We run care homes and home visits for older people, and we build and maintain our own equipment. Our staff lose hours fetching cups, trays, parcels and dropped things. We need a wheeled service robot with two arms and a round head that turns to the person it speaks with. It works among people in dry, heated rooms, picks things off low seats, tables and shelves, and hands them over. Residents will touch it and sometimes lean on it. If the power fails, nobody may stay trapped behind an arm. Wiring must stay out of reach.

Our shop machines and assembles, with two fitters. It has no moulding press, and tooling for the whole robot must stay below €30,000. Our technicians must be able to change the battery on site.

| Need | Target or limit |
|---|---|
| Volume | 10 a year |
| Cost, parts and labour | €75,000 each |
| Height | 1,400 mm |
| Mass, for our van's lift | 130 kg at most |
| Doorway, arms folded | 800 mm clear |
| Door sills | 8 mm |
| Load at each hand's tool face | 3 kg, at any reach |
| Level grasp, 250 mm ahead of the base | 300 to 1,150 mm above the floor |
| Tool face, for our grippers | ISO 9409-1-50-4-M6 |
| Travel over clear floor | 0.8 m/s |
| Supply and shift | 48 V, 4 h at 300 W average |
| Person leaning, arms folded | 100 N sideways at 1,200 mm height, no tipping or damage |
| Pushing a dead arm aside | 150 N at most, at the outstretched hand |
| Head | turns 50° each way, nods 15° each way |
| Safety | ISO 13482 |

## Design

**What the rooms and the load ask**

1. *Arm length.* Shoulder to elbow is √(213² + 64²) = 222 mm, elbow to wrist √(329² + 64²) = 335 mm, and wrist to tool face 104 mm. That reaches 661 mm. The 64 mm elbow offset lets the forearm fold back beside the upper arm.

2. *Worst arm load.* At full reach, 3 kg gives 3 × 9.81 × 0.661 = 19.5 Nm at the shoulder. The arm's own weight adds about 16 Nm (estimate), so the shoulder must hold 36 Nm. The wrist sees 3 × 9.81 × 0.104 = 3.1 Nm, or about 3.5 Nm with the hand.

3. *Shoulders that rise.* A level hand 250 mm ahead of the base puts the wrist 412 mm ahead of the shoulder. A fixed shoulder midway between the grasp heights would need √(412² + 425²) = 592 mm to the wrist, and the arm has 557 mm. A longer arm would use up the shoulder's torque margin and work nearly straight at both limits. I therefore put each arm on its own lift, with 297 mm of travel (shoulder at 595 to 892 mm). The worst grasp then needs 507 mm.

**Fourteen joints from two drives**

4. *Gearing.* Three-stage planetary gears would be cheaper, but 10 arcminutes of backlash moves the hand by 1.9 mm. I use strain wave sets: size 20 at 120:1 in the first four joints, size 14 at 100:1 in the last three. Two sizes for fourteen joints keep the number of different parts, and so the cost, down.

| Axis | Needs | Drive gives |
|---|---|---|
| Shoulder to elbow | 36 Nm | 40 Nm rated, 87 peak; motor 0.5 × 120 = 60 before losses |
| Forearm to hand | 3.5 Nm | 7 Nm rated, 12 peak |
| Lift | 12.5 kg with carriage and load, 123 N | 400 N rated |
| Wheels | about 10 Nm each at the limit of grip | 15 Nm rated |
| Head pan | 3 Nm | 0.7 × 5 = 3.5 Nm |

5. *Feeling contact.* Motor current hides small contacts behind gear friction. Each gear housing therefore passes its torque through four thin webs with strain gauges.

6. *Brakes that yield.* A pin drops into a steel star on the motor shaft. The star is held only by a wave spring: 160 N × 0.15 × 10.5 mm × 2 faces = 0.5 Nm, or 60 Nm at a large joint. That holds the 36 Nm load, and about 60 / 0.66 = 91 N at the hand pushes the arm aside. Joints three and four have softer springs of 110 N, because a folded arm gives the hand less leverage.

**Slim links without flanges**

7. *Wedged halves.* A bolted flange would need screw heads outside the drive's 79 mm ribs and would spoil the 86 mm barrel. Each link instead closes as a cast shell with one or two lids around grooves in the drives. A 30° flank wedges each land against a square one, so the joint has no play.

8. *Material.* The links are A356 aluminium with a basic wall of 2.5 mm. The elbow shell is up to 4 mm thicker at its pads, because I estimate 180 MPa in its crook at peak torque. It needs the T6 temper and a load test. T6 guarantees only about 165 MPa at yield, so the strength at peak torque is missed: thicker pads must bring that stress down to 165 / 1.5 = 110 MPa. Whether the drives and the folding elbow leave room for them has to be worked out.

**Lifts on a stiff column**

9. *Drive.* A belt on a 20 mm pulley would need 123 N × 10 mm = 1.2 Nm, and so a gearbox. A screw with 5 mm lead needs about 0.1 Nm, and a 0.4 Nm servo drives it directly. Its 0.5 Nm brake holds the arm.

10. *Structure.* Two 180 × 40 mm aluminium extrusions carry the rails 150 mm apart.

11. *Pinching.* The arms pass through slots in the body. Bristles close the slots, and switching edges at both ends stop and reverse the lift.

**A base that stays on its feet**

12. *Wheels.* Two 150 mm drive wheels steer the base, and four omni wheels steady it. Castors with 35 mm of trail could swing inward and cut the tipping distance from 174 to about 154 mm.

13. *Sills.* Six wheels on a rigid plate would lift the drive wheels off uneven floors. The drive axle therefore swings 10 mm down and 4 mm up, and two springs and its own weight press it down with about 380 N. The covers clear the floor by 12 mm.

14. *Weight low down.* The mass limit allows 10 mm steel for chassis and deck. The 15 kg battery stands directly on the chassis, just above the drive axle.

**A head that people lean on**

15. *Neck.* The head pans on a hollow shaft in two bearings 33 mm apart. A 100 N push at 1,200 mm bends the 20 mm journal with 22 Nm, which is 37 MPa around its 14 mm bore. Tilt runs through the ears. Both axes use the same 90-tooth gear and self-locking gearmotor.

16. *Face.* A tinted visor covers display, camera and speaker. A black hood keeps the display's light out of the camera.

**Power and hidden wires**

17. *Supply.* 48 V × 30 Ah = 1,440 Wh, against 1,200 Wh for the shift. Two contactors cut the drives one second after an emergency stop, once they have braked.

18. *Cables.* Power and data run from joint board to joint board through 7.5 mm tubes in the drives. Hanging loops follow the lifts, and the head's cables pass through the neck shaft.

**Making ten a year**

- *Torso and skirt:* rotomoulded PA6 with 4 mm walls and round edges. An injection mould this large would break the tooling limit.
- *Covers, helmet and trim:* sintered PA12, which needs no tools and allows clips and forks in one piece.
- *Links:* investment castings with machining stock on the lands. Milling these hollow shapes from solid would waste most of the block.
- *Drive housings:* turned, with grooves and threads concentric, then drilled and notched on the mill.
- *Chassis, deck and brackets:* laser-cut or milled plate with tapped holes.
- *Bought:* reducers, motors, bearings, rails, screws, wheels, battery, computers and sensors.

**Putting it together and getting back in**

1. Build and test the drives, then close the links around them from shoulder to wrist.
2. Fit axle, omni wheels, battery and skirt to the chassis.
3. Build the column with its lifts on the deck, and set it on the base.
4. Add electronics and neck, then lower the torso over them.
5. Pass each arm through its slot into the carriage, and clamp it from above through the neck opening.
6. Fit trim, wheel covers and head.

The battery slides out at the back once its door, leads and rear stop are off. The belly panel uncovers the power board. Residents could pull panels off magnets, so three screws hold this one and two hold each wheel cover. A 5 mm key winds a dead lift from above.

**Check against the brief**

| Target | Verdict |
|---|---|
| Cost and tooling | Not costed. Served by two drive sizes, castings, sintered covers and only two large moulds. Before release, parts and labour must be priced against €75,000, and all tooling, including the moulds, the uprights' extrusion die and the tools for 18 different link castings, against €30,000 |
| Height | Met, 1,400 mm |
| Mass | Met by estimate, 110 kg; to be weighed |
| Doorway | Met, 2 × (272 + 74) = 692 mm with upper arms down and elbows bent |
| Sills | To be tested: the light axle load limits grip, and wheels on a sill use up the 4 mm of bump |
| 3 kg load | Not shown: the calculated torque is 36 of 40 Nm, or 38 Nm with the load's centre 100 mm beyond the tool face, where the wrist needs 6.4 of its 7 Nm, but the weights of arm and hand in these sums are estimates. They must be worked out part by part; motor heating to be tested |
| Grasp heights | Met, 220 to 1,267 mm |
| Tool face | Met, once the hand block that covers it is off; one screw holds it |
| Speed | Met, 1.0 m/s, but only forward over clear floor; otherwise 0.2 m/s |
| Shift | Met with a new battery, 4.8 h at 300 W; it must be replaced once ageing takes it below 1,200 Wh |
| Leaning | No tipping: 110 × 9.81 × 0.174 = 188 Nm against 120 Nm. Neck drive missed: a push at the edge of the head turns it with 100 × 0.19 = 19 Nm, against 5 Nm peak. It needs a slip clutch that yields at 4 Nm and, on the head's side of it, an angle sensor for the camera's aim and end stops tested at 19 Nm |
| Dead arm | To be tested: 91 N plus gear friction. With the same springs throughout, a folded arm would need 60 / 0.44 = 136 N, so joints three and four have 110 N brake springs: they slip at 60 × 110 / 160 = 41 Nm, or 93 N at the hand, and hold load and forearm, 3 × 9.81 × 0.6 + 8 = 26 Nm (forearm estimated) |
| Head | Met, 60° and 20° each way |
| ISO 13482 | Missed until sensors watch the flanks and the arm slots are closed; then to be tested |

*Weak spots.* No sensor watches the flanks, so turning relies on low speed; each side needs a radar like those at front and rear, but above the drive wheel, and the relay more inputs. Its view through the painted skirt must be checked. A spilled drink would run into bare vents, so each row has a drip hood 7 mm deep. The slots still leave the body without splash protection, and a hand can pass the bristles, so the need for wiring out of reach is missed. A band that moves with the shoulder must close each slot, in a space still to be worked out. I accept that the elbow closes fully only when the upper arm is clear of the body.

The model that follows doesn't have the thicker elbow pads, the neck's clutch with its sensor and stops, the side radars or the slot bands yet. Its release waits for all of them.

design.py (build123d, millimetres) builds the pieces and their assembly, and ends with product, the parts list, where each made piece names the folder of its shop programs. Its other words: bodies: what moves as one, the first standing still; joins: how the copies of a body hold; joints: a tree, each at 0 in the pose drawn; flexible: thin and springy; stops: copies that meet at the end of a range; couples: gears, screws, belts and cables; rolls: how it runs on the floor; springs: their two ends; order: each copy with the way it comes from, and how far; show: about six seconds of the product at work; along: threaded on before the wire is fixed; yearly: how many are made in a year; spec: the ratings, loads, sizes and flows of such a product; drives: what moves each axis; tools: tool points with their payload; harnesses: wires and cables with their ends, holds and runs, cut to length; tolerances: datums, sizes and fits that matter, by piece. Part 1 of 5:

FILE: design.py
"""Wheeled two-arm service robot with a ball head: two 7-axis arms on lifts, a pan-tilt neck and a differential base."""

import math
from bisect import bisect
from collections import defaultdict
from functools import cache
from itertools import accumulate
from types import SimpleNamespace as Sizes

from build123d import *


# ---- Body skin: rounded squares, as (height, half width)
FULLNESS, SHELL_WALL, SHELL_EDGE = 4, 4, 9
SKIRT = [(14, 217), (68, 231), (120, 242), (165, 250), (210, 256), (255, 260), (300, 262)]
TORSO = [(310, 262), (345, 257), (390, 246), (435, 231), (480, 214), (525, 197), (570, 185), (630, 175), (700, 169), (780, 167),
         (860, 167), (940, 168), (1000, 170), (1075, 173)]
HEM_Z, BELT_Z, DECK_Z = SKIRT[0][0], SKIRT[-1][0], TORSO[0][0]
TRIM_Z, BAND_HALF = 66, 255
HEM_OPENING, BELT_OPENING, NECK_OPENING = 204, 218, 148  # half widths
COLLAR_Z, COLLAR_SLOPE, COLLAR_HEIGHT, COLLAR_INNER = 1025, 7, 18, 148
INLAY_DEPTH, INLAY_SUNK, INLAY_BEVEL, STRIP_Z = 5, 2.8, 1.8, 685
BELLY = [(0, 393), (50, 395), (88, 400), (108, 412), (117, 435), (116, 465), (105, 505), (84, 550), (59, 595), (36, 635), (21, 672), (16, 710),
         (16, 750), (16, 800), (16, 850), (16, 900), (16, 940), (17, 970), (26, 993), (48, 1006), (70, 1012), (74, 1035), (40, 1050), (0, 1050)]
SLOT_Z, SLOT_WIDTH, SLOT_DEPTH, SLOT_JOINT_Z = (492, 972), 98, 17, 740
SLOT_ENDS = [(SLOT_Z[0] + 100, -70), (SLOT_Z[1] - 62, 54)]  # the opening ends in half ellipses: middle and rise
EDGE_T, EDGE_CROWN = 4, 10  # safety edges in those ends: thickness at their tips and in the middle
COVER_Y, COVER_Z, COVER_HALF, COVER_CORNER = 262, (12, 158), (114, 80), 28
FORK_X, FORK_W, FORK_NOTCH, FORK_REACH, FORK_PLAY, FORK_ARM, FORK_FLARE, FORK_WALL = 72, 14, 6, 10, 0.25, 15, 7, 8
ARCH_HALF, ARCH_Z = (112, 78), 153
RACK_HALF, RACK_Y, RACK_Z, SLAT, SLAT_PITCH, SLATS = 185, (135, 325), 617, 30, 60, 6
RACK_SCREWS, RACK_BAR_Y = [(x, z) for x in (-85, 85) for z in (782, 902)], 171.5
PANEL_Z, PANEL_SIZE, PANEL_Y, PANEL_PITCH, PANEL_SUNK = 1003, (160, 44), 175, 40, 3
PANEL_X = {device: (k - 1.5) * PANEL_PITCH for k, device in enumerate(("Main switch", "Emergency stop button", "Reset button", "Charging socket"))}
PANEL_SCREWS = [(-89, PANEL_Z), (89, PANEL_Z)]
# Service openings, as half width, foot, top and corner radius
BELLY_WAY, HATCH_WAY, DOOR_WAY = (75, 415, 535, 20), (115, 375, 525, 20), (134, 115, 285, 9)
DOOR_LAP, DOOR_WALL, DOOR_SEAT, BELLY_SCREWS = 15, 3, 4, [(-50, 405), (50, 405), (0, 620)]
HATCH_SCREWS, DOOR_SCREWS = [(x, z) for x in (-123, 123) for z in (395, 505)], [(x, z) for x in (-142, 142) for z in (130, 265)]

# ---- Head
HEAD_Z, HEAD_R, HEAD_WALL, EAR_X, EAR_D, EAR_BOSS_D, EAR_OUT = 1213, 187, 3, 169, 158, 96, 192
BROW, CHIN = ((-25, 76), (-90, 164)), ((-25, -76), (-121, -143))  # the visor's edges, seen from the side
BEZEL_WIDTH, BEZEL_RISE = 13, 3
PAN_ANGLE, NECK_SLEEVE_D, NECK_GAP = 12, 84, 3
SOUND_SLOT, SOUND_SLOTS = (30, 3), [(x, y) for x in (-60, 60) for y in range(16, 56, 7)]  # under the helmet

# ---- Arms
SHOULDER_X, SHOULDER_Z, LIFT_TRAVEL = 272, 851, (-256, 41)
ROOT, ELBOW_ROOT, ELBOW_OFFSET, FOREARM = 111, 102, 64, 329
UPPER_ARM = ROOT + ELBOW_ROOT
ARM_R, WRIST_R, LINK_WALL, SEAM, SPLIT, LID_GAP = 43, 39, 2.5, 0.4, 0.01, 0.1
LINK_PAD = 4  # what a pad adds to the inside of a link's wall
BOSS_FLARE = Sizes(start=2, end=42, d=20, flat=4.7)  # of an M4 boss in a lid, from the split; flat: what faces the roll drive
SHOULDER_END, ELBOW_END, WRIST_SEAM, WRIST_END = 80, 74, 27, 68
CAP_D, CAP_RISE, CAP_BORE = 68, 2.5, 54
HAND_LENGTH, HAND_HALF, HAND_THICK, HEEL_R, HAND_EDGE = 118, (43, 33), 70, 33, 18
HAND_SEAM, FLANGE_X = 41, 104
POSE = {1: (7, 41, 33, 109, -45, -24, 0), -1: (7, 79, 20, 106, -90, -19, 0)}  # left and right arm, A1 to A7
LIMITS = [(-166, 166), (-101, 101), (-166, 166), (4, 176), (-166, 166), (-108, 108), (-166, 166)]

# ---- Joint drives: z runs from the motor to the output, and is 0 between the two housings
LARGE = Sizes(name="large", housing="large", size=20, ratio=120, rated=40, peak=87, speed=150, seat=75, waist=75, out_seat=75, gauge_z=-27.2, rib=2, groove_z=-32,
              main=(60, 71, 5), main_z=5, nose_z=14.5, pitch=0.75, seal=(35, 42, 4), cup=51, boss=32, shrink=0.06, pilot=16, hub_circle=24, hub_screws=8, hub_screw=(5, 18), backing=6,
              ring=70, ring_z=(-18.5, -11), ring_circle=62, ring_screws=12, ring_screw=(3, 16), flange=3, front=(15, 24, 5), journal=18,
              register=(53, 56), front_boss=33, plate_screw=6,
              stator=(34, 50, 20), stack=14, stator_z=-22.5, rim=61, rim_bore=50.5, cover_z=-46, stud=3, web=1.2, web_z=-18.5, slit=29, key=(5, 3))
SMALL = Sizes(name="small", housing="small", size=14, ratio=100, rated=7, peak=12, speed=180, seat=55, waist=55, out_seat=60, gauge_z=-17.7, rib=1.5, groove_z=-18,
              main=(45, 56, 5), main_z=4, nose_z=13, pitch=0.5, seal=(25, 32, 4), cup=35.5, boss=23, shrink=0.045, pilot=11, hub_circle=17, hub_screws=6, hub_screw=(3, 16), backing=4,
              ring=50, ring_z=(-10, -4), ring_circle=44, ring_screws=6, ring_screw=(2.5, 12), flange=2, front=(12, 18, 4), journal=14,
              register=(37, 39), front_boss=21, plate_screw=4,
              stator=(24, 35, 13.5), stack=8, stator_z=-13.5, rim=47, rim_bore=37, cover_z=-30.5, stud=8, web=0.8, web_z=-10.2, slit=20.5, key=(2, 2))
FLANGED = Sizes(**vars(SMALL) | dict(housing="flanged", seat=LARGE.seat, rib=LARGE.rib, groove_z=LARGE.groove_z, key=LARGE.key))  # the small drive in a large seat
LAND, CAST_LAND, RIB_W, KEY_LENGTH, KEY_LIFT, OUT_GROOVE_Z, BARREL_SHIFT = 6, 7, 2.5, 10, 0.1, 6, 13
WEDGE_ANGLE, WEDGE_INSET, ROOT_PLAY, DRAW = 30, 0.8, 0.4, 0.3  # a land's sloping flank starts inside the ribs' diameter and ends clear of the groove's root
REGISTER_DEPTH, BEARING_SUNK, BEARING_LIP, BEARING_PROUD, BEARING_PLATE, PLATE_CIRCLE = 1.5, 0.5, 0.8, 0.2, (36, 1.5), 29
GUARD, TIE_POST, POST_TIE_Z = (77, 80), 18, 14.5
WEB_LENGTH, GAUGE_HOLE, FOIL = 4, 4, 0.25
SPANNER_Z, SPANNER_NOTCH, SPANNER_NOTCHES, NUT_NOTCH_DEPTH = -1.5, 5, 6, 1.5
REAR_BEARING, REAR_PROUD, WAVE_WASHER = (12, 18, 4), 0.4, (14.8, 17.8, 0.6)
SHAFT_BORE, TUBE, TUBE_BUSH, ENCODER, CODE_DISC = 9.5, (7.5, 9), (9.06, 10, 6), (20, 2), (11, 22, 0.3)
DISC_GAP, DISC_HUB_D, DISC_HUB_BORE, DISC_SCREW_Z = 2.4, 15, 5, 2
STAR_SEAT, STAR_FLANGE, STAR_SPRING, STAR_R, STAR_T, PIN_R, PIN_D, MAGNET = 19, (23, 0.8), (19.4, 23), 17, 1.5, 15.5, 4, (8, 12)
PLUNGER_D, PIN_SHANK, PIN_STROKE, SHAFT_FLAT = 4.6, 3, 2, 0.4
K5, TIGHT, HUB_TIGHT, BOND = 0.005, 0.01, 0.015, 0.04  # middle of a k5 journal's band; interference of other bearing seats, and of the wave generator; play of bonded seats
COVER_T, SPACER, BOARD_D, BOARD_T, BOARD_CIRCLE, RIM_CIRCLE = 3, 6, 50, 1.6, 42, 55.5
LEAD_R, LEAD_POST, LEAD_ANGLE, LEAD_WINDOW, GAUGE_ANGLE = 20, 3.6, 120, 22, 210
TOOL = Sizes(d=63, circle=50, recess=31.5, pin=6, z=24)  # ISO 9409-1-50-4-M6

# ---- Base
WHEEL_D, WHEEL_W, WHEEL_X, GEARBOX_X, GEARBOX_CIRCLE, BRACKET_T = 150, 36, 216, 178, 70, 12
PIVOT_Y, PIVOT_Z, PIVOT_D, PIVOT_LENGTH, PIVOT_BUSH, SWING = -120, 45, 10, 16, (14, 18, 1), (-10, 4)  # SWING: droop and bump at the wheels
HANGER_T, HANGER_Y, HANGER_FOOT, HANGER_SCREWS = 14, (-135, -42), 30, (-125, -90, -55)
BEAM, BEAM_Y, BEAM_Z, BEAM_SCREWS = (50, 25), 59, 35, (-18, 0, 18)
SPRING = Sizes(wire=2.5, outer=30, coils=9, free=106, x=110, sunk=12, spigot=(6.6, 24, 10))
OMNI_X, OMNI_Y, OMNI_D, OMNI_W, CARRIER, CARRIER_SCREWS = 70, 198, 100, 39, (100, 25, 72), (-18, 18)
ROLLER_D, ROLLER_LENGTH, ROLLER_PIN, ROLLERS = 19, 40, 4, 4  # in each of an omni wheel's two rows
CHASSIS_Z, PLATE, CHASSIS_HALF, DECK_HALF, POST_XY, POST_D, SKIRT_SCREW = 112, 10, 194, 238, 148, 25, 229
BATTERY, STRAP_Y, STRAP_HALF, STRAP_HIGH, STRAP_FOOT, STRAP_TOE, STRAP_W, STRAP_T = (260, 210, 160), 45, 132.5, 163.5, 149, 9, 30, 2
BATTERY_PAD, STOP_BAR, STOP_Y, STOP_PITCH = (28, 60, 5), (110, 12, 12), 111.5, 90
WHEEL_WAY, BATTERY_WAY, SENSOR_WAY, TORSO_SCREW_X = (108, -128), (0, 140), (170, 112), 42
RADAR, CLIFF_SENSOR, CLIFF_X, SENSOR_Z, CARRIER_WAY_D, CARRIER_WAY_Z = (34, 22, 34), (16, 22, 34), 27, 87, 16, 53
POWER_BOARD, POWER_BOARD_Y, POWER_HOLES, POWER_SPACER = (170, 76), -152, (160, 66), 10
POWER_PROPS = [(-14, 33), (-2, -33)]
COMPUTER, COMPUTER_X = (96, 160, 55), 154
CONVERTER, CONTACTOR, CONTACTOR_AT = (110, 70, 32), (40, 44, 50), (48, 180)
FUSE, FUSE_AT, RELAY, RELAY_AT = (24, 56, 22), (-115, 148), (45, 70, 100), (118, 148)
CHOPPER, CHOPPER_Z = (144, 50, 30), 483

# ---- Column and lifts
UPRIGHT, UPRIGHT_Y, UPRIGHT_SCREW_X, TOP_Z = (180, 40), 75, 78, 970
RAIL_Z, RAIL_LENGTH, RAIL_PITCH, BLOCK_HEIGHT, BLOCK_HOLES = 540, 420, 60, 30, (32, 36)  # HGR20 rail, HGH20 block
CARRIAGE_X, CARRIAGE_T, CLAMP_SCREW_Y = UPRIGHT[0] / 2 + BLOCK_HEIGHT, 12, 45
SCREW_X, SCREW_Y, MOTOR_SHELF_Z, BEARING_SHELF_Z, SHELF_T, SERVO_HOLES = 52, 122, 450, 505, 12, 31
NUT_ARM_T, NUT_ARM_SCREWS, NUT_CIRCLE, LIFT_BEARING = 20, (114, 130), 38, (12, 28, 8)
DOWEL, DOWEL_Y = (5, 16), 13
LIFT_CAP, LIFT_CAP_HOLES, LOCK_NUT, TAIL_PLAY, HAND_DRIVE_Z = (42, 4), 30, (21, 7.6), 2, 1036

# ---- Neck
NECK_BEARING, NECK_D, NECK_BORE, NECK_CIRCLE, HOUSING_CIRCLE, HOUSING_LENGTH = (20, 32, 7), 40, 14, 31, 52, 40
MODULE, GEAR_TEETH, PINION_TEETH, GEAR_W, BACKLASH = 1, 90, 18, 8, 0.08
GEAR_CENTRES, PAN_GEAR_Z = MODULE * (GEAR_TEETH + PINION_TEETH) / 2, 988
YOKE_Z, YOKE_X, FRAME_X, FRAME_Y, FRAME_T, HUB_CIRCLE = 1120, 124, 150, 75, 2, 50
DISH_POSTS = [(x, y) for x in (-45, 45) for y in (-75, 75)]
DISPLAY, CAMERA_Z, SPEAKER_Z = (235, 150, 10), 92, -102
CAMERA, CAMERA_HOLES, CAMERA_STAND, HOOD_WALL, HOOD_FLARE, HOOD_GAP, HOOD_FOAM = (90, 25, 25), 45, 28, 3, (20, 17), 2.9, (9, 4)
GEARMOTOR_HOLES, TIE_HEIGHT, PAN_STOP_CIRCLE, PAN_STOP_ANGLE = 28, 4, 54, 104

# ---- Sockets and studs of the bought units, as plug, mouth, way out, row
X, BACK, REAR, FRONT, Z, DOWN = (1, 0, 0), (-1, 0, 0), (0, 1, 0), (0, -1, 0), (0, 0, 1), (0, 0, -1)
PLUGS = {"JST XH 2": (7.3, 5.7, 5), "JST XH 3": (9.8, 5.7, 5), "JST XH 4": (12.3, 5.7, 5), "JST XH 6": (17.3, 5.7, 5), "JST XH 8": (22.3, 5.7, 5), "JST XH 10": (27.3, 5.7, 5),
         "JST VH 2": (7.9, 8.5, 7), "JST VH 4": (15.8, 8.5, 7), "XT30": (10.2, 5.2, 6), "USB-C": (12, 6.5, 6.5), "RJ45": (11.7, 6.6, 13)}
PORTS = {
    "Battery": {"plus": ("ring M5", (-25, 105, 115), Z, REAR), "minus": ("ring M5", (25, 105, 115), Z, REAR), "charge": ("XT30", (0, 105, 90), REAR, X)},
    "Main fuse": {"in": ("ring M5", (0, -14, 22), X, Z), "out": ("ring M5", (0, 14, 22), REAR, Z)},
    "Contactor": {"line": ("ring M5", (0, -11, 50), BACK, Z), "link": ("ring M5", (0, 11, 50), REAR, Z), "coil": ("JST XH 4", (0, 22, 20), REAR, X)},
    "Safety relay": {"supply": ("JST XH 2", (-11, -24, 100), Z, X), "stop": ("JST XH 6", (-11, 0, 100), Z, X), "coils": ("JST XH 8", (-8, 22, 100), Z, X),
                     "status": ("JST XH 8", (9, -24, 100), Z, X), "left": ("JST XH 4", (22.5, -15, 85), X, REAR), "right": ("JST XH 4", (22.5, 15, 40), X, REAR),
                     "heat": ("JST XH 3", (0, -35, 88), FRONT, X), "front": ("JST XH 10", (22.5, -16, 52), X, REAR), "rear": ("JST XH 10", (22.5, -16, 30), X, REAR)},
    "Brake chopper": {"rail": ("XT30", (-6, -25, 18), FRONT, X), "heat": ("JST XH 3", (72, -13, 20), X, REAR)},
    "Radar": {"out": ("JST XH 4", (0, -11, 26), FRONT, X)},
    "Cliff sensor": {"out": ("JST XH 3", (0, -11, 16), FRONT, X)},
    "DC converter": {"supply": ("JST VH 4", (-55, -20, 18), BACK, REAR)},
    "Motion computer": {"supply": ("JST VH 2", (16, -80, 28), FRONT, X), "can": ("JST XH 6", (-16, -80, 28), FRONT, X), "net": ("RJ45", (-48, 25, 43), BACK, REAR),
                        "status": ("JST XH 8", (0, 60, 55), Z, X)},
    "Vision computer": {"supply": ("JST VH 2", (-16, -80, 28), FRONT, X), "usb": ("USB-C", (48, 0, 43), X, REAR), "net": ("RJ45", (48, 25, 43), X, REAR)},
    "Wheel gearmotor": {"bus": ("JST VH 4", (-30, 0, -70), BACK, Z)},
    "Lift servo": {"bus": ("JST XH 4", (21, 0, -25), X, Z)},
    "Neck gearmotor": {"bus": ("JST XH 4", (0, 0, -75), DOWN, X)},
    "Display": {"host": ("USB-C", (-12, 0, 0), DOWN, X), "camera": ("USB-C", (0, 30, 0), DOWN, X), "speaker": ("USB-C", (14, -20, 0), DOWN, X)},
    "Depth camera": {"usb": ("USB-C", (0, 0, 0), DOWN, X)},
    "Speaker": {"usb": ("USB-C", (40, 0, 11), X, REAR)},
}

# ---- Screws: thread -> pitch, clearance hole, head diameter
METRIC = {2: (0.4, 2.4, 3.8), 2.5: (0.45, 2.9, 4.5), 3: (0.5, 3.4, 5.5), 4: (0.7, 4.5, 7), 5: (0.8, 5.5, 8.5), 6: (1, 6.6, 10), 8: (1.25, 9, 13), 10: (1.5, 11, 16)}
UP, CUT, KEEP = (Align.CENTER, Align.CENTER, Align.MIN), Mode.SUBTRACT, Mode.INTERSECT


# ======================================================================== Features

def profile(*corners):
    """The half section of a turned piece from (diameter, z); a third number chamfers that corner."""
    points = []
    for k, (d, z, *edge) in enumerate(corners):
        here = Vector(d / 2, z)
        beside = [Vector(c[0] / 2, c[1]) for c in (corners[k - 1], corners[(k + 1) % len(corners)])]
        points += [here + (p - here).normalized() * edge[0] for p in beside] if edge else [here]
    return Face(Wire.make_polygon([(p.X, 0, p.Y) for p in points]))


def block(x, y, z):
    """A box between two values on each axis."""
    return Solid.make_box(*(abs(b - a) for a, b in (x, y, z)), Plane((min(x), min(y), min(z))))


def barrel(d, start, end):
    way = Vector(end) - Vector(start)
    return Solid.make_cylinder(d / 2, way.length, Plane(start, z_dir=way))


def circle_of(d, count, start=0):
    return [(d / 2 * math.cos(a), d / 2 * math.sin(a)) for a in (math.radians(start + 360 * k / count) for k in range(count))]


def corners_of(width, depth, x=0, y=0):
    return [(x + i * width / 2, y + j * depth / 2) for i in (-1, 1) for j in (-1, 1)]


def face_at(z, way=1):
    """A level face that looks up or down."""
    return Plane((0, 0, z), x_dir=(1, 0, 0), z_dir=(0, 0, way))


def drill(face, spots, d, depth):
    add([barrel(d, face.from_local_coords((*p, 0)), face.from_local_coords((*p, -depth))) for p in spots], mode=CUT)


def tap(face, spots, m, depth, blind=True):
    drill(face, spots, m, depth)
    if blind:
        drill(face, spots, m - METRIC[m][0], depth + 2 * METRIC[m][0])


def ream(face, spots, d, depth):
    drill(face, spots, d, depth)
    drill(face, spots, d - 0.2, depth + 1)


def clear(face, spots, m, depth):
    drill(face, spots, METRIC[m][1], depth)


def sockets(unit):
    for plug, at, out, row in PORTS[unit].values():
        if plug in PLUGS:
            width, height, depth = (size + 0.2 for size in PLUGS[plug])
            add(Plane(at, row, out) * block((-width / 2, width / 2), (-height / 2, height / 2), (-depth, 0)), mode=CUT)
        else:
            add(barrel(5, at, Vector(at) + Vector(row) * 8))  # M5 stud


def make_ring(bore, outside, width):
    with BuildPart() as p:
        Cylinder(outside / 2, width, align=UP)
        Hole(bore / 2)
    return p.part


def handed(piece, side):
    """The left arm's piece, or its mirror image for the right arm."""
    return piece if side > 0 else mirror(piece, Plane.XZ)


# ======================================================================== Body shells

COLLAR_PLANE = Plane(Pos(0, 0, COLLAR_Z) * Rot(COLLAR_SLOPE, 0, 0))
SKIRT_SPOTS, TORSO_SPOTS = circle_of(2 * SKIRT_SCREW, 4), corners_of(2 * TORSO_SCREW_X, 2 * SKIRT_SCREW)  # screws through the deck


def square_points(half, inset=0, count=48, start=110):
    """Points round a rounded square, set in from it by inset."""
    points = []
    for c, s in circle_of(2, count, start):
        r = half / (abs(c) ** FULLNESS + abs(s) ** FULLNESS) ** (1 / FULLNESS)
        points.append(Vector(r * c, r * s) - Vector(c ** (FULLNESS - 1), s ** (FULLNESS - 1)).normalized() * inset)
    return points


def square(half, z=0, inset=0):
    points = [p + Vector(0, 0, z) for p in square_points(half, inset)]
    return Face(Wire(Edge.make_spline(points, periodic=True, parameters=list(range(len(points) + 1)))))


@cache
def side_line(rows):
    curve = Edge.make_spline([Vector(half, z) for z, half in rows])
    return [(curve @ (k / 200), curve % (k / 200)) for k in range(201)]


def hull(rows, inset=0):
    """The body inside a shell's skin, or inside a face that lies inset below it."""
    return lofted_hull(tuple(rows), inset)


@cache
def lofted_hull(rows, inset):
    stations = side_line(rows)[::10 if len(rows) > 8 else 40]
    (low, down), (high, up) = stations[0], stations[-1]
    stations = [(low - down * 30, down), *stations, (high + up * 30, up)]
    return Solid.make_loft([square(p.X, p.Y + inset * way.X, inset * way.Y).outer_wire() for p, way in stations])


def torso_front(x, z, depth, rows=TORSO):
    """y of the torso's front, or the skirt's, depth below its skin."""
    line = side_line(tuple(rows))
    p, way = line[min(bisect([q.Y for q, _ in line], z), 200)]
    half = p.X + (z - p.Y) * way.X / way.Y - depth / way.Y
    return -(half ** FULLNESS - abs(x) ** FULLNESS) ** (1 / FULLNESS)


def on_front(x, z, depth=0, rows=TORSO):
    """The plane that touches the shell there, looking outward."""
    at = lambda dx, dz: Vector(x + dx, torso_front(x + dx, z + dz, depth, rows), z + dz)
    across = at(3, 0) - at(-3, 0)
    return Plane(at(0, 0), across, across.cross(at(0, 3) - at(0, -3)))


def on_back(x, z, rows=TORSO):
    return Plane(Rot(0, 0, 180) * on_front(x, z, 0, rows).location)


def way_face(way, grow=0, y=0):
    half, foot, top, corner = way
    with BuildSketch(Plane.XZ.offset(-y)) as s:
        with Locations((0, (foot + top) / 2)):
            RectangleRounded(2 * (half + grow), top - foot + 2 * grow, corner + grow)
    return s.sketch


def radial_holes(spots, d):
    add([spot * barrel(d, (0, 0, -6), (0, 0, 6)) for spot in spots], mode=CUT)


def screw_seats(spots, foot=0.1):
    add([spot * barrel(11, (0, 0, foot), (0, 0, DOOR_SEAT)) for spot in spots])
    radial_holes(spots, METRIC[4][1])


def belly_line(grow=0):
    """Outline of belly panel and chest strip, as (x, z)."""
    half = BELLY[::-1]
    curve = Edge.make_spline([Vector(p) for p in half + [(-x, z) for x, z in BELLY[1:-1]]], periodic=True)
    return [(p.X - grow * t.Y, p.Y + grow * t.X) for p, t in ((curve @ (k / 120), curve % (k / 120)) for k in range(120))]


def slot_line(grow=0):
    """Outline of an arm slot, as (across, z)."""
    r, (low, high) = SLOT_WIDTH / 2 + grow, (SLOT_Z[0] + SLOT_WIDTH / 2, SLOT_Z[1] - SLOT_WIDTH / 2)
    half = [(-r * c, high + r * s) for c, s in circle_of(2, 28)[:14]] + [(r, high + (low - high) * k / 24) for k in range(24)]
    return half + [(-x, low + high - z) for x, z in half]


def loop(points):
    return Wire(Edge.make_spline([Vector(p) for p in points], periodic=True, parameters=list(range(len(points) + 1))))


def belly_prism(grow):
    return Solid.extrude(Face(loop([(x, -100, z) for x, z in belly_line(grow)])), (0, -200, 0))


def hollow(line, wall=0):
    """What a sunken field with bevelled sides takes from the torso's front; with wall, from the room behind it."""
    grow = wall / 4
    mouth, floor = line(grow + INLAY_BEVEL * (INLAY_DEPTH + 2)), line(grow - 2 * INLAY_BEVEL)
    wires = [loop([(x, -300, z) for x, z in mouth]), loop([(x, torso_front(x, z, wall - 2), z) for x, z in mouth]),
             loop([(x, torso_front(x, z, wall + INLAY_DEPTH + 2), z) for x, z in floor]), loop([(x, -100, z) for x, z in floor])]
    return Solid.make_loft(wires, ruled=True) - hull(TORSO, INLAY_DEPTH + wall)


def tub(rows, top, wall):
    """A hull closed at both ends, with round edges; top is the plane that closes it above. With wall, the room inside."""
    line, r = side_line(tuple(rows)), SHELL_EDGE
    slope = math.tan(math.acos(top.z_dir.Z))
    ends = [min(range(201), key=lambda k: abs(line[k][0].Y + r * line[k][1].X - z)) for z in (rows[0][0] + r, top.origin.Z - r)]

    def ring(k, z, inset, tilt=0):
        p, way = line[k]
        points = [q * (1 + tilt * q.Y * way.X / way.Y / p.X) for q in square_points(p.X, inset)]
        return loop([(q.X, q.Y, z + tilt * q.Y) for q in points])

    def edge(k, z, way, tilt):
        start = -math.asin(line[k][1].X)
        return [ring(k, z + (r - wall) * math.sin(a), r - (r - wall) * math.cos(a), tilt) for a in (start + (way * math.pi / 2 - start) * i / 4 for i in range(5))]

    foot, head = edge(ends[0], rows[0][0] + r, -1, 0), edge(ends[1], top.origin.Z - r, 1, slope)
    between = [round(ends[0] + (ends[1] - ends[0]) * i / len(rows)) for i in range(1, len(rows))]
    side = [foot[0], *(ring(k, line[k][0].Y + wall * line[k][1].X, wall * line[k][1].Y, slope * (k / ends[1]) ** 8) for k in between), head[0]]
    faces = [f for rings in (foot[::-1], side, head) for f in Shell.make_loft(rings).faces()]
    return Solid(Shell([Face(foot[-1]), *faces, Face(head[-1])]))


def moulding(body, opening):
    """The wall between a body and its room, open below."""
    faces, rims = [], []
    for solid in (body(), body(SHELL_WALL)):
        floor = solid.faces().filter_by(GeomType.PLANE).sort_by(Axis.Z)[0]
        rims.append(square(opening, floor.center().Z).outer_wire())
        faces += [f for f in solid.faces() if f != floor] + [Face(floor.outer_wire(), [rims[-1]])]
    return Solid(Shell([*faces, *Shell.make_loft(rims, ruled=True).faces()]))


def torso_body(wall=0):
    sunk = hollow(lambda grow: slot_line(grow + 6), wall)
    with BuildPart() as p:
        add(tub(TORSO, COLLAR_PLANE, wall))
        add([hollow(belly_line, wall), Rot(0, 0, 90) * sunk, Rot(0, 0, -90) * sunk], mode=CUT)
    return p.part


def slot_face(grow=0, x=0):
    with BuildSketch(Plane.YZ.offset(x)) as s:
        with Locations((0, sum(SLOT_Z) / 2)):
            SlotOverall(SLOT_Z[1] - SLOT_Z[0] + 2 * grow, SLOT_WIDTH + 2 * grow, rotation=90)
    return s.sketch


def panel_face(grow=0, y=0):
    with BuildSketch(Plane.XZ.offset(-y)) as s:
        with Locations((0, PANEL_Z)):
            RectangleRounded(PANEL_SIZE[0] + 2 * grow, PANEL_SIZE[1] + 2 * grow, 15 + grow)
    return s.sketch


def make_torso_shell():
    with BuildPart() as p:
        add(moulding(torso_body, BELT_OPENING))
        extrude(square(NECK_OPENING, COLLAR_Z - 35), 70, dir=(0, 0, 1), mode=CUT)
        extrude(slot_face(3), 300, both=True, mode=CUT)
        extrude(panel_face(), -300, mode=CUT)
        drill(face_at(DECK_Z, -1), SKIRT_SPOTS, 9, 6)
        drill(face_at(DECK_Z, -1), TORSO_SPOTS, 5, 6)
        add([barrel(5, (x, 100, z), (x, 200, z)) for x, z in RACK_SCREWS + PANEL_SCREWS], mode=CUT)
        extrude(way_face(BELLY_WAY), 300, mode=CUT)
        extrude(way_face(HATCH_WAY), -300, mode=CUT)
        radial_holes([on_front(*spot, INLAY_DEPTH) for spot in BELLY_SCREWS], 5)
        radial_holes([on_back(*spot) for spot in HATCH_SCREWS], 5)
    return p.part


def skirt_body(wall=0):
    half = SKIRT[1][1]
    groove = [Vector(corner) + Vector(1.1 * wall, 0).rotate(Axis.Z, angle) for corner, angle in (((-9, -0.5), 125), ((-3, 6), 110), ((2, 5), 52), ((6, -3), 30))]
    rings = [loop([q + Vector(0, 0, TRIM_Z + z) for q in square_points(half, inset, 40, 85)]) for z, inset, _ in groove]
    with BuildPart() as p:
        add(tub(SKIRT, Plane.XY.offset(BELT_Z), wall))
        add(Solid(Shell([Face.make_surface_from_curves(a.edge(), b.edge()) for a, b in zip(rings, rings[1:] + rings[:1])])), mode=CUT)
    return p.part


def arch_face(halves, top, corner, y, grow=0):
    """A wheel arch: a trapezium with round upper corners, which runs on below the floor."""
    lean = (halves[0] - halves[1]) / (top - COVER_Z[0])
    foot, head = halves[0] + lean * 40 + grow, halves[1] + grow * (1 - lean)
    with BuildSketch(Plane.XZ.offset(y)) as s:
        Polygon((-foot, COVER_Z[0] - 40), (foot, COVER_Z[0] - 40), (head, top + grow), (-head, top + grow), align=None)
        fillet(s.vertices().group_by(Axis.Y)[-1], corner + grow)
    return s.sketch


def make_skirt():
    with BuildPart() as p:
        add(moulding(skirt_body, HEM_OPENING))
        extrude(square(BELT_OPENING, BELT_Z - 9), 10, dir=(0, 0, 1), mode=CUT)
        for angle in (0, 90):
            extrude(Rot(0, 0, angle) * arch_face(ARCH_HALF, ARCH_Z, COVER_CORNER, 0), 300, both=True, mode=CUT)
        drill(face_at(BELT_Z), SKIRT_SPOTS, 5, 6)
        drill(face_at(BELT_Z), TORSO_SPOTS, 9, 6)
        extrude(way_face(DOOR_WAY), -300, mode=CUT)
        radial_holes([on_back(*spot, SKIRT) for spot in DOOR_SCREWS], 5)
    return p.part


def make_seam_band():
    with BuildPart() as p:
        extrude(square(BAND_HALF), PLATE, dir=(0, 0, 1))
        with BuildSketch():
            RectangleRounded(2 * DECK_HALF + 1, 2 * DECK_HALF + 1, 130.5)
        extrude(amount=PLATE, mode=CUT)
    return p.part


def cover_bulge():
    """A wheel cover's body and its room."""
    depth, spread, wall = 60, 30, 3
    lean = Pos(0, -COVER_Y, CHASSIS_Z) * Rot(6, 0, 0) * Pos(0, COVER_Y, -CHASSIS_Z)
    outline = lambda behind, grow: lean * arch_face(COVER_HALF, COVER_Z[1], COVER_CORNER, COVER_Y - behind, grow)
    with BuildPart() as body:
        loft([outline(0, 0), outline(depth, spread)])
        fillet(body.faces().sort_by(Axis.Y)[0].edges().sort_by(Axis.Z)[1:], 9)
    with BuildPart() as room:
        loft([outline(wall, -2), outline(depth + wall, spread - 2)])
    return body.part, room.part


def make_battery_door():
    # The rear wheel cover, with a panel over the battery
    body, room = cover_bulge()
    with BuildPart() as p:
        extrude(Pos(0, 0, -9) * way_face(DOOR_WAY, DOOR_LAP, -200), 100)
        add(hull(SKIRT, -0.4 - DOOR_WALL), mode=KEEP)
        screw_seats([on_front(*spot, 0, SKIRT) for spot in DOOR_SCREWS])
        add(body)
        add(room, mode=CUT)
        add(hull(SKIRT, -0.4), mode=CUT)
        split(bisect_by=Plane.XY.offset(COVER_Z[0]))
    return p.part


def make_back_hatch():
    # Over fuse, contactors, lift servos and computers, with vents for their heat and a drip hood over each row
    middle = sum(HATCH_WAY[1:3]) / 2
    hoods = [middle + 18 * k + 3.5 for k in range(-3, 4)]
    with BuildPart() as p:
        extrude(way_face(HATCH_WAY, DOOR_LAP, -150), 150)
        add(hull(TORSO, -0.7 - DOOR_WALL), mode=KEEP)
        with BuildSketch(Plane.XZ):
            with Locations((0, middle)), GridLocations(100, 18, 2, 7):
                SlotOverall(84, 5)
        extrude(amount=300, mode=CUT)
        with BuildSketch(Plane.YZ):
            with Locations(*[(torso_front(0, z, -0.7 - DOOR_WALL), z) for z in hoods]):
                Polygon((-7, -3), (8, 2.3), (8, 4.8), (-7, -0.5), align=None)
        extrude(amount=94, both=True)
        add(hull(TORSO, -0.7), mode=CUT)
        screw_seats([on_front(*spot) for spot in HATCH_SCREWS])
    return p.part


def cover_fork():
    """An arm whose forked end straddles the chassis in a notch of its edge, with a screw through the fork's root"""
    low, high, root = CHASSIS_Z - FORK_PLAY, CHASSIS_Z + PLATE + FORK_PLAY, FORK_NOTCH - CHASSIS_HALF
    tip, middle = root + FORK_REACH, CHASSIS_Z + PLATE / 2
    with BuildPart() as p:
        add(block((-FORK_W / 2, FORK_W / 2), (FORK_FLARE - COVER_Y, root), (high, high + FORK_ARM)))
        add(block((-FORK_W / 2, FORK_W / 2), (root - FORK_WALL, tip), (low - 4, high + FORK_ARM)))
        with BuildSketch(Plane.YZ):
            Polygon((root, low), (tip - 3, low), (tip, low - 1.5), (tip, high + 1.5), (tip - 3, high), (root, high), align=None)
        extrude(amount=FORK_W, both=True, mode=CUT)
        add(barrel(METRIC[4][1], (0, root + 1, middle), (0, root - FORK_WALL - 1, middle)), mode=CUT)
    return p.part


def fork_roots():
    """Where the two arms flare into the cover's wall"""
    with BuildPart() as p:
        for x in (-FORK_X, FORK_X):
            for y, flare in ((COVER_Y + FORK_FLARE, 3 * FORK_FLARE), (COVER_Y - 2 * FORK_FLARE, 0)):
                with BuildSketch(Plane.XZ.offset(y)), Locations((x, CHASSIS_Z + PLATE + FORK_PLAY + FORK_ARM / 2)):
                    Rectangle(FORK_W + flare, FORK_ARM + flare)
            loft(ruled=True)
    return p.part


def make_wheel_cover():
    # Two screws hold it on the chassis's edge, and a long key reaches them through its face
    (body, room), fork = cover_bulge(), cover_fork()
    room -= fork_roots()
    with BuildPart() as p:
        add(body)
        add(room, mode=CUT)
        add(hull(SKIRT, -0.4), mode=CUT)
        split(bisect_by=Plane.XY.offset(COVER_Z[0]))
        with GridLocations(2 * FORK_X, 1, 2, 1):
            add(fork)
        middle = CHASSIS_Z + PLATE / 2
        add([barrel(METRIC[4][2] + 1, (x, -300, middle), (x, 20 - COVER_Y, middle)) for x in (-FORK_X, FORK_X)], mode=CUT)
    return p.part


def make_belly_panel():
    with BuildPart() as p:
        add(belly_prism(-0.3))
        split(bisect_by=Plane.XY.offset(STRIP_Z), keep=Keep.BOTTOM)
        add(hull(TORSO, INLAY_SUNK), mode=KEEP)
        add(hull(TORSO, INLAY_DEPTH - 0.1), mode=CUT)
        screw_seats([on_front(*spot, INLAY_DEPTH) for spot in BELLY_SCREWS], 1)
    return p.part


def make_collar():
    """The white rim round the neck, which runs on down the chest as a strip."""
    with BuildPart() as strip:
        add(belly_prism(-0.3))
        split(bisect_by=Plane.XY.offset(STRIP_Z))
        split(bisect_by=COLLAR_PLANE.offset(3), keep=Keep.BOTTOM)
        add(hull(TORSO, INLAY_DEPTH - 0.1), mode=CUT)
        with Locations(COLLAR_PLANE):
            Box(400, 400, 40, align=UP)
    with BuildPart() as p:
        add(hull(TORSO, INLAY_SUNK))
        split(bisect_by=COLLAR_PLANE.offset(COLLAR_HEIGHT), keep=Keep.BOTTOM)
        fillet(p.faces().sort_by(Axis.Z)[-1].edges(), 11)
        add(strip.part, mode=KEEP)
        up = COLLAR_PLANE.z_dir
        extrude(COLLAR_PLANE * square(NECK_OPENING - 0.6, -4), 5, dir=up)  # spigot in the torso
        extrude(COLLAR_PLANE * square(COLLAR_INNER, 2), 30, dir=up, mode=CUT)
        extrude(COLLAR_PLANE * square(COLLAR_INNER - 6, -6), 30, dir=up, mode=CUT)
        with BuildSketch(Plane(COLLAR_PLANE.location * Pos(0, -130, 0) * Rot(90, 0, 0))):
            with BuildLine():
                Spline((-42, COLLAR_HEIGHT + 0.5), (-24, 15), (-10, 5), (0, 2.6), (10, 5), (24, 15), (42, COLLAR_HEIGHT + 0.5))
                Polyline((42, COLLAR_HEIGHT + 0.5), (0, 40), (-42, COLLAR_HEIGHT + 0.5))
            make_face()
        extrude(amount=60, mode=CUT)
    return p.part


def neck_sleeve(bowl):
    """It stands in the bowl, and ends close under the helmet."""
    top = HEAD_Z - math.sqrt((HEAD_R + NECK_GAP) ** 2 - (NECK_SLEEVE_D / 2 - HEAD_WALL) ** 2)
    with BuildPart() as p:
        with BuildSketch(face_at(top)):
            Circle(NECK_SLEEVE_D / 2)
            Circle(NECK_SLEEVE_D / 2 - HEAD_WALL, mode=CUT)
        extrude(amount=-40)
        add(bowl, mode=KEEP)
    return p.part


def make_neck_dish():
    rim, dip, top = 118, 17, 5
    with BuildPart() as bowl:
        with BuildSketch(Plane.XZ):
            with BuildLine():
                TangentArc((0, -dip), (rim, 0), tangent=(1, 0))
                Polyline((rim, 0), (220, 0), (220, 60), (0, 60), (0, -dip))
            make_face()
        revolve(axis=Axis.Z)
    foot = TOP_Z + PLATE
    with BuildPart() as p:
        extrude(COLLAR_PLANE * square(COLLAR_INNER - 0.5, -30), 50, dir=COLLAR_PLANE.z_dir)
        add(COLLAR_PLANE.offset(top - 3) * bowl.part, mode=KEEP)
        add([barrel(14, (x, y, foot), (x, y, COLLAR_Z + 15)) for x, y in DISH_POSTS])
        add(COLLAR_PLANE.offset(top) * bowl.part, mode=CUT)
        add(neck_sleeve(COLLAR_PLANE.offset(top - 1.5) * bowl.part))
        drill(face_at(foot + 64), DISH_POSTS, 8.5, 60)
        clear(face_at(foot + 4), DISH_POSTS, 4, 4)
        drill(face_at(foot + 64), [(0, 0)], NECK_D + 6, 64)
        drill(face_at(HAND_DRIVE_Z + 20), SCREW_SPOTS, 8, 20)  # for the key that winds a lift by hand
    return p.part


def slot_opening(inset=0, crown=0):
    (low, _), (high, _) = SLOT_ENDS
    with BuildSketch(Plane.YZ) as s:
        with Locations((0, (low + high) / 2)):
            Rectangle(SLOT_WIDTH - 2 * inset, high - low)
        for z, rise in SLOT_ENDS:
            with Locations((0, z)):
                Ellipse(SLOT_WIDTH / 2 - inset, abs(rise) - (crown or inset))
    return s.sketch


@cache
def slot_frame():
    with BuildPart() as p:
        extrude(slot_face(2.9, 100), 150)
        extrude(slot_opening(), 300, mode=CUT)
        add(hull(TORSO, INLAY_SUNK), mode=KEEP)
        add(hull(TORSO, SLOT_DEPTH), mode=CUT)
    return p.part


def make_slot_frame(upper):
    # In two lengths
    with BuildPart() as p:
        add(slot_frame())
        split(bisect_by=Plane.XY.offset(SLOT_JOINT_Z), keep=Keep.TOP if upper else Keep.BOTTOM)
    return p.part


def edge_lead(end):
    """Where the lead leaves the back of a safety edge."""
    z = sum(end) - math.copysign(EDGE_T / 2, end[1])
    return -torso_front(0, z, SLOT_DEPTH - 1), 0, z


def make_safety_edge(end):
    """A black switching cushion in one end of the slot. It trips after 1 mm and gives 6 more in the middle"""
    z, rise = end
    with BuildPart() as p:
        extrude(slot_opening(0.05), 300)
        extrude(slot_opening(EDGE_T, EDGE_CROWN), 300, mode=CUT)
        add(block((100, 300), (-SLOT_WIDTH, SLOT_WIDTH), (z + rise / 10, z + 2 * rise)), mode=KEEP)
        add(hull(TORSO, INLAY_SUNK + 3), mode=KEEP)
        add(hull(TORSO, SLOT_DEPTH - 1), mode=CUT)
    return p.part


def make_slot_brush():
    """Two rows of black bristles that close the slot, and part round the shoulder drive's guard."""
    with BuildPart() as p:
        extrude(slot_face(2.5, 100), 150)
        with BuildSketch(Plane.YZ):
            with Locations((0, sum(SLOT_Z) / 2)):
                Rectangle(2, SLOT_Z[1] - SLOT_Z[0] - 20)
            with Locations((0, SHOULDER_Z)):
                Circle(GUARD[1] / 2 + 0.5)
            with Locations(*[edge_lead(end)[1:] for end in SLOT_ENDS]):
                Circle(3.5)
        extrude(amount=300, mode=CUT)
        add(hull(TORSO, SLOT_DEPTH + 0.1), mode=KEEP)
        add(hull(TORSO, SLOT_DEPTH + 12), mode=CUT)
    return p.part


def make_back_rack():
    depth, middle, height = RACK_Y[1] - RACK_Y[0], sum(RACK_Y) / 2, SLAT + (SLATS - 1) * SLAT_PITCH
    tall = (RACK_Z, RACK_Z + height)
    with BuildPart() as p:
        with BuildSketch(*[Plane((0, middle, RACK_Z + k * SLAT_PITCH)) for k in range(SLATS)]):
            RectangleRounded(2 * RACK_HALF, depth, 36)
            RectangleRounded(2 * RACK_HALF - 8, depth - 8, 32, mode=CUT)
        extrude(amount=SLAT)
        with BuildSketch(Plane((0, middle, RACK_Z))):
            RectangleRounded(2 * RACK_HALF, depth, 36)
        extrude(amount=3)
        add([block((x - 9, x + 9), (RACK_Y[1] - 8, RACK_Y[1] - 2), tall) for x in (-138, -46, 46, 138)])
        add([block((s * (RACK_HALF - 8), s * (RACK_HALF - 2)), (RACK_Y[1] - 56, RACK_Y[1] - 38), tall) for s in (-1, 1)])
        add([block((s * 130, s * 146), (RACK_Y[0] + 1, RACK_Y[0] + 16), tall) for s in (-1, 1)])
        add([block((-140, 140), (RACK_Y[0] + 8, RACK_BAR_Y), (z - 12, z + 12)) for z in {z for _, z in RACK_SCREWS}])
        add(hull(TORSO, -0.1), mode=CUT)
        add([barrel(METRIC[4][1], (x, 100, z), (x, 200, z)) for x, z in RACK_SCREWS], mode=CUT)
    return p.part


def make_switch_panel():
    # On the back
    with BuildPart() as p:
        with BuildSketch(Plane.XZ.offset(-PANEL_Y)):
            with Locations((0, PANEL_Z)):
                RectangleRounded(PANEL_SIZE[0] + 34, PANEL_SIZE[1] + 8, 19)
        extrude(amount=15)
        add(hull(TORSO, -0.1), mode=CUT)
        extrude(panel_face(-0.3, PANEL_Y), 14)
        extrude(panel_face(-2.6, PANEL_Y - 3), 14, mode=CUT)
        add([barrel(22.3, (x, 150, PANEL_Z), (x, 200, PANEL_Z)) for x in PANEL_X.values()], mode=CUT)  # IEC 60947 22 mm cut-outs
        for d, depth in ((METRIC[4][1], 15), (METRIC[4][2] + 1, PANEL_SUNK)):
            add([barrel(d, (x, PANEL_Y, z), (x, PANEL_Y - depth, z)) for x, z in PANEL_SCREWS], mode=CUT)
    return p.part


# ======================================================================== Head shells, about the ball's centre

def ball(outer, inner):
    return Rot(0, 90, 0) * Rot(0, 0, 90) * (Solid.make_sphere(outer, angle1=-90) - Solid.make_sphere(inner, angle1=-90))


def face_window(grow=0):
    """The wedge between brow and chin."""
    points = []
    for (near, far), side in ((BROW, 1), (CHIN, -1)):
        way = (Vector(far) - Vector(near)).normalized()
        out = Vector(way.Y, -way.X) * grow * side
        points += [Vector(near) - way * 12 + out, Vector(far) + way * 200 + out][::side]
    return Solid.extrude(Face(Wire.make_polygon([(-200, p.X, p.Y) for p in points])), (400, 0, 0))


def make_helmet(front):
    with BuildPart() as p:
        add(ball(HEAD_R, HEAD_R - HEAD_WALL))
        add(block((-EAR_X, EAR_X), (-200, 200), (-200, 200)), mode=KEEP)
        add(face_window(2), mode=CUT)
        add([barrel(EAR_D, (s * (EAR_X - HEAD_WALL), 0, 0), (s * EAR_X, 0, 0)) for s in (-1, 1)])
        with BuildSketch():
            SlotOverall(168, NECK_D + 6, rotation=90)
            with Locations(*SOUND_SLOTS):
                SlotOverall(*SOUND_SLOT)
        extrude(amount=-200, mode=CUT)  # the neck's opening, and the grilles for speaker and microphones
        drill(Plane.YZ.offset(200), circle_of(HUB_CIRCLE, 4, 45), METRIC[4][1], 400)
        drill(Plane.YZ.offset(200), circle_of(120, 4, 45), 8, 400)
        split(bisect_by=Plane.XZ, keep=Keep.TOP if front else Keep.BOTTOM)
    return p.part


def make_bezel(upper):
    """The raised silver rim along the brow or the chin."""
    near, far = (Vector(0, *q) for q in (BROW if upper else CHIN))
    way = (far - near).normalized()
    out = Vector(0, way.Z, -way.Y) * (1 if upper else -1)
    edge = near.dot(out)
    on_ball = lambda r, h: (math.sqrt(r * r - h * h), h)
    with BuildPart() as p:
        with BuildSketch(Plane((0, 0, 0), x_dir=-way, z_dir=(-way).cross(out))):
            with BuildLine():
                lip, heel = on_ball(HEAD_R + 1, edge), on_ball(HEAD_R + 1, edge + BEZEL_WIDTH)
                ThreePointArc(lip, on_ball(HEAD_R + BEZEL_RISE, edge + BEZEL_WIDTH / 2), heel)
                seat = [on_ball(HEAD_R + 0.1, edge + h) for h in (BEZEL_WIDTH, 7, 1.8)]
                Line(heel, seat[0])
                ThreePointArc(*seat)
                Polyline(seat[2], on_ball(HEAD_R - 2.8, edge + 1.8), on_ball(HEAD_R - 2.8, edge), lip)
            make_face()
        revolve(axis=Axis((0, 0, 0), out))
        add(block((-EAR_X, EAR_X), (-200, -5), (-200, 200)), mode=KEEP)
        add(barrel(EAR_D + 0.6, (-200, 0, 0), (200, 0, 0)), mode=CUT)
    return p.part


VISOR_R, VISOR_WALL = HEAD_R - HEAD_WALL - 0.1, 3.1

def make_visor():
    """z is the way the robot looks."""
    half = EAR_X - HEAD_WALL - 0.5
    with BuildPart() as p:
        add(Rot(90, 0, 0) * Rot(0, 0, 180) * ball(VISOR_R, VISOR_R - VISOR_WALL))
        add(block((-half, half), (CHIN[1][1] - 5, BROW[1][1] + 4), (16, 200)), mode=KEEP)
    return p.part


def make_ear_cap():
    rise = EAR_OUT - EAR_X
    with BuildPart() as p:
        with BuildSketch(Plane.XZ) as s:
            Polygon((0, 0), (EAR_D / 2 + 2, 0), (EAR_D / 2 - 5, 7), (EAR_BOSS_D / 2 + 3, 16), (EAR_BOSS_D / 2 - 2, rise - 1), (0, rise), align=None)
            fillet([v for v in s.vertices() if v.Y in (7, rise - 1)], 6)
        revolve(axis=Axis.Z)
        revolve(profile((0, 0), (EAR_D - 4, 0), (EAR_D - 13, 4.5), (EAR_BOSS_D, 14), (EAR_BOSS_D - 10, rise - 4), (0, rise - 3)), Axis.Z, mode=CUT)
        with PolarLocations(60, 4, 45):
            add(snap_peg())
    return p.part


def snap_peg():
    """A split peg whose barbs catch behind the helmet's wall"""
    catch, shank, barb = -HEAD_WALL, 3.45, 0.7
    half = [(shank, 10), (shank, catch), (shank + barb, catch - 0.7), (shank + barb, catch - 1.2), (2.8, catch - 4), (1.6, catch - 4), (1.6, 8)]
    with BuildPart() as p:
        with BuildSketch(Plane.XZ):
            Polygon(*[(-x, z) for x, z in half], *half[::-1], align=None)
        extrude(amount=1.8, both=True)
    return p.part


# ======================================================================== Arm links
# A link's skin is a few rods and drums, blended, and lofted through its sections. x is its roll axis and z its pitch axis.

def rod(start, end, r_start, r_end, edge, taper=1, wide=1, before=0, beyond=0):
    """Distance from a tapering rod with rounded edges, which may run on before its start or beyond its end."""
    length = math.dist(start, end)
    u, v, w = ((b - a) / length for a, b in zip(start, end))

    def distance(x, y, z):
        x, y, z = x - start[0], (y - start[1]) / wide, z - start[2]
        along = x * u + y * v + z * w
        share = max(along / length, 0)
        radius = r_start + (r_end - r_start) * (share ** taper if share < 1 else 1 + taper * math.tanh(4 * (share - 1)) / 4)
        side = math.sqrt(max(x * x + y * y + z * z - along * along, 0)) - radius + edge
        cap = max(-before - along, along - length - beyond) + edge
        return min(max(side, cap), 0) + math.hypot(max(side, 0), max(cap, 0)) - edge
    return distance


def blended(roll, neck, pitch, seam_x, radii):
    """A neck blended into the drums of two joints; at the roll joint's seam the skin is truly round."""
    def join(a, b, radius):
        return min(a, b) - max(radius - abs(a - b), 0) ** 3 / (6 * radius * radius)

    def distance(x, y, z):
        plain, t = roll(x, y, z), min(max((x - seam_x) / 30, 0), 1)
        return plain + (join(join(plain, neck(x, y, z), radii[0]), pitch(x, y, z), radii[1]) - plain) * t * t * (3 - 2 * t)
    return distance


def padded(distance, pads):
    """Moves the inside of a wall in by LINK_PAD at each pad, running out smoothly."""
    return lambda *p: distance(*p) + sum(LINK_PAD * math.cos(math.pi / 2 * min(math.dist(p, at) / reach, 1)) ** 2 for at, reach in pads)


def section(distance, plane, wall, count=44):
    """The outline, wall below the skin, in a plane whose origin lies inside the link."""
    o, ex, ey = tuple(plane.origin), tuple(plane.x_dir), tuple(plane.y_dir)
    spot = lambda q: [a + b * q.real + c * q.imag for a, b, c in zip(o, ex, ey)]
    gap = lambda q: distance(*spot(q)) + wall

    def settle(q):
        for _ in range(2):
            here = gap(q)
            slope = complex(gap(q + 0.01) - here, gap(q + 0.01j) - here) * 100
            q -= here * slope / abs(slope) ** 2
        return q, slope / abs(slope)

    q = 0j
    while gap(q) < -0.01:
        q -= gap(q) * 0.9
    path = [q]
    while len(path) < 10 or abs(path[-1] - path[0]) > 3:
        q, out = settle(path[-1])
        path[-1:] = q, q + 2.5j * out
    path.append(path[0])
    run = [0, *accumulate(abs(b - a) for a, b in zip(path, path[1:]))]
    spots = [(bisect(run, s := run[-1] * k / count) - 1, s) for k in range(count)]
    return loop([spot(settle(path[i] + (path[i + 1] - path[i]) * (s - run[i]) / (run[i + 1] - run[i]))[0]) for i, s in spots])


FOREARM_SEAM = ELBOW_ROOT - FOREARM
# Pads, as middle and radius: at the corners of the elbow's roll opening, in its crook and in the strip between its two openings
WALL_PADS = {"elbow": [((-44, ELBOW_OFFSET, -40), 25), ((-44, ELBOW_OFFSET, 40), 25), ((-4, 48, -2), 32), ((-46, 6, -14), 32)]}
SKINS = {
    "shoulder": Sizes(
        shape=blended(rod((-ROOT, 0, 0), (36 - ROOT, 0, 0), ARM_R, 40, 20, 3, before=200), rod((-126, 0, 16), (-5, 0, -50), 29, 29, 29, wide=1.35),
                      rod((0, 0, 0), (0, 0, -SHOULDER_END), ARM_R, 34, 14, 4, before=15, beyond=200), -ROOT, (20, 18)),
        spine=[(-ROOT - 36, 0, 0), (-95, 0, 0), (0, 0, -50), (0, 0, -SHOULDER_END - 58)], way=(1, 0, -0.7), sections=38),
    "elbow": Sizes(
        shape=blended(rod((-ELBOW_ROOT, ELBOW_OFFSET, 0), (-14, ELBOW_OFFSET, 0), ARM_R, 38, 37, 3, before=200),
                      rod((-64, 68, 14), (15, -18, -40), 32, 32, 32),
                      rod((0, 0, 0), (0, 0, -ELBOW_END), ARM_R, 33.5, 14, 3.5, before=15, beyond=200), -ELBOW_ROOT, (20, 18)),
        spine=[(-ELBOW_ROOT - 66, ELBOW_OFFSET, 0), (-55, ELBOW_OFFSET, 0), (0, 0, -30), (0, 0, -ELBOW_END - 62)], way=(1, -1, -0.9), sections=44),
    "forearm": Sizes(
        shape=blended(rod((FOREARM_SEAM, 0, 0), (FOREARM_SEAM + 61, 0, 0), ARM_R, 38, 24, 3, before=200),
                      rod((FOREARM_SEAM + 15, 0, 17), (-5, 0, 44), 24, 19, 19, 0.6, wide=1.2),
                      rod((0, 0, WRIST_SEAM), (0, 0, WRIST_END), WRIST_R, 34, 13, 2, before=14, beyond=200), FOREARM_SEAM, (42, 20)),
        spine=[(FOREARM_SEAM - 32, 0, 0), (FOREARM_SEAM + 50, 0, 20), (0, 0, 45), (0, 0, WRIST_END + 64)], way=(1, 0, 0.6), sections=60),
}


@cache
def skin(link, wall=0):
    """The link's outer body, or with wall its room; both run on past its seams and its end."""
    s = SKINS[link]
    way, spine = Vector(s.way).normalized(), [Vector(p) for p in s.spine]
    marks, across = [p.dot(way) for p in spine], way.cross(Vector(0, 0, 1)).normalized()
    shape, wires = padded(s.shape, WALL_PADS.get(link, ())) if wall else s.shape, []
    for k in range(s.sections):
        at = marks[0] + (marks[-1] - marks[0]) * k / (s.sections - 1)
        i = min(max(bisect(marks, at), 1), len(marks) - 1)
        centre = spine[i - 1] + (spine[i] - spine[i - 1]) * ((at - marks[i - 1]) / (marks[i] - marks[i - 1]))
        wires.append(section(shape, Plane(centre, across, way), wall))
    return Solid.make_loft(wires)


def seat(drive, output, at, way, reach=55, keyed=1):
    """A machined land in a link that wedges into the ring groove of a drive's output housing or gear housing.
    way points out of the link; the keyway lies in the shell (1) or in the lid (-1)."""
    d = drive.out_seat if output else drive.seat
    return Sizes(d=d, bore=d + ROOT_PLAY, wedge=d + 2 * drive.rib - WEDGE_INSET, clear=d + 2 * drive.rib + 1, reach=reach, keyed=keyed, key=drive.key, out=way, face=Plane(at, x_dir=(0, 1, 0), z_dir=way))


def wedge_drop(outer, inner):
    return (outer - inner) / 2 * math.tan(math.radians(WEDGE_ANGLE))


def wedge_flank(s):
    """Slopes a land's outer flank. The other stays square and locates the drive"""
    top, outer, inner = LAND / 2, s.wedge + 0.4, s.d - 2
    high, low = top - wedge_drop(s.wedge, outer), top - wedge_drop(s.wedge, inner)
    add(s.face * Rot(0, 0, 60) * Solid.revolve(profile((inner, high), (outer, high), (inner, low)), 360, Axis.Z), mode=CUT)


PITCH_LAND_Z = -BARREL_SHIFT - OUT_GROOVE_Z
A7_X = FLANGE_X - TOOL.z
ELBOW_CUT_X = -50
BARREL_SCREWS = [(32, 0, -43.5), (-32, 0, -43.5)]
# Each link: its skin, two seats, the screws across its split as (x, y, z), and their thread
LINKS = {
    "shoulder": Sizes(skin="shoulder", seam=-ROOT, mouth=0, end=-SHOULDER_END, relief=ARM_R + 3, m=4,
                      seats=[seat(LARGE, True, (OUT_GROOVE_Z - ROOT, 0, 0), BACK), seat(LARGE, True, (0, 0, PITCH_LAND_Z), Z, keyed=-1)],
                      screws=[(-87, 0, 24), (-87, 0, -33), BARREL_SCREWS[0], (-46, 0, PITCH_LAND_Z)]),
    "elbow": Sizes(skin="elbow", seam=-ELBOW_ROOT, mouth=0, end=-ELBOW_END, relief=ARM_R + 3, m=4,
                   seats=[seat(LARGE, False, (-ELBOW_ROOT - LARGE.groove_z, ELBOW_OFFSET, 0), BACK), seat(LARGE, False, (0, 0, PITCH_LAND_Z), Z, 4)],
                   screws=[(-58, ELBOW_OFFSET, -35.5), (-58, ELBOW_OFFSET, 35.5), *BARREL_SCREWS]),
    "forearm": Sizes(skin="forearm", seam=FOREARM_SEAM, mouth=WRIST_SEAM, end=WRIST_END, relief=51, m=3,
                     seats=[seat(SMALL, True, (FOREARM_SEAM + OUT_GROOVE_Z, 0, 0), BACK), seat(SMALL, True, (0, 0, WRIST_SEAM + OUT_GROOVE_Z), DOWN)],
                     screws=[(28, 0, 50), (-38, 0, 38), (-140, 0, 17), (FOREARM_SEAM + 21, 0, -33), (FOREARM_SEAM + 21, 0, 33)]),
    "wrist": Sizes(m=2.5, seats=[seat(SMALL, False, (A7_X + SMALL.groove_z, 0, 0), X), seat(SMALL, False, (0, 0, WRIST_SEAM + SMALL.groove_z), Z)],
                   screws=[(-28, 0, -1.5), (51.5, 0, 27.5), (51.5, 0, -27.5)]),
}
# Where a screw's pocket would run out in a feather edge
SCREW_NOTCHES = {"elbow": [((-61, -55), (30, ELBOW_OFFSET - 12.5), (s * 37, s * 45)) for s in (-1, 1)],
                 "wrist": [((49.4, 53.6), (-30, -3.5), (s * 28, s * 35)) for s in (-1, 1)] + [((-40, -29), (-30, -8), (-3.6, 0.6))]}
# A lid bears on its shell only at its heel, as an axis and a span on it; the rest stands off by DRAW, so that the screws load the wedges
HEELS = {("shoulder", "pitch"): ("Z", -100, -68), ("elbow", "pitch"): ("Z", -100, -62), ("elbow", "roll"): ("X", -53, 0),
         ("forearm", "pitch"): ("X", -170, -70), ("wrist", "pitch"): ("Z", -100, -26)}
CLAMP_SCREW = {4: Sizes(length=14, grip=7, boss=4.5), 3: Sizes(length=10, grip=4.5, boss=4), 2.5: Sizes(length=8, grip=3.5, boss=3.3)}


def screw_boss(link, x, y, z):
    """In the lid, an M4 boss flares toward the wall that takes its screw's force."""
    d, flare = 2 * CLAMP_SCREW[link.m].boss, BOSS_FLARE
    if link.m < 4:
        return barrel(d, (x, y - 55, z), (x, 130, z))
    outline = profile((0, -flare.end), (flare.d, -flare.end), (d, -flare.start), (d, 130 - y), (0, 130 - y))
    with BuildPart(mode=Mode.PRIVATE) as p:
        add(Plane((x, y, z), BACK, REAR) * Solid.revolve(outline, 360, Axis.Z))
        split(bisect_by=Plane.YZ.offset(min(link.screws)[0] - flare.flat))
    return p.part


def fittings(link):
    """What stands in a link's room: the two lands and the screw bosses."""
    solids = [screw_boss(link, *at) for at in link.screws]
    for s in link.seats:
        solids.append(s.face * block((-55, s.reach), (-47, 47), (-CAST_LAND / 2, CAST_LAND / 2)))
        if s.reach < 45:
            solids.append(s.face * barrel(92, (0, 0, -CAST_LAND / 2), (0, 0, CAST_LAND / 2)))
    return solids


def thread_depth(link):
    return CLAMP_SCREW[link.m].length - CLAMP_SCREW[link.m].grip + 1.2
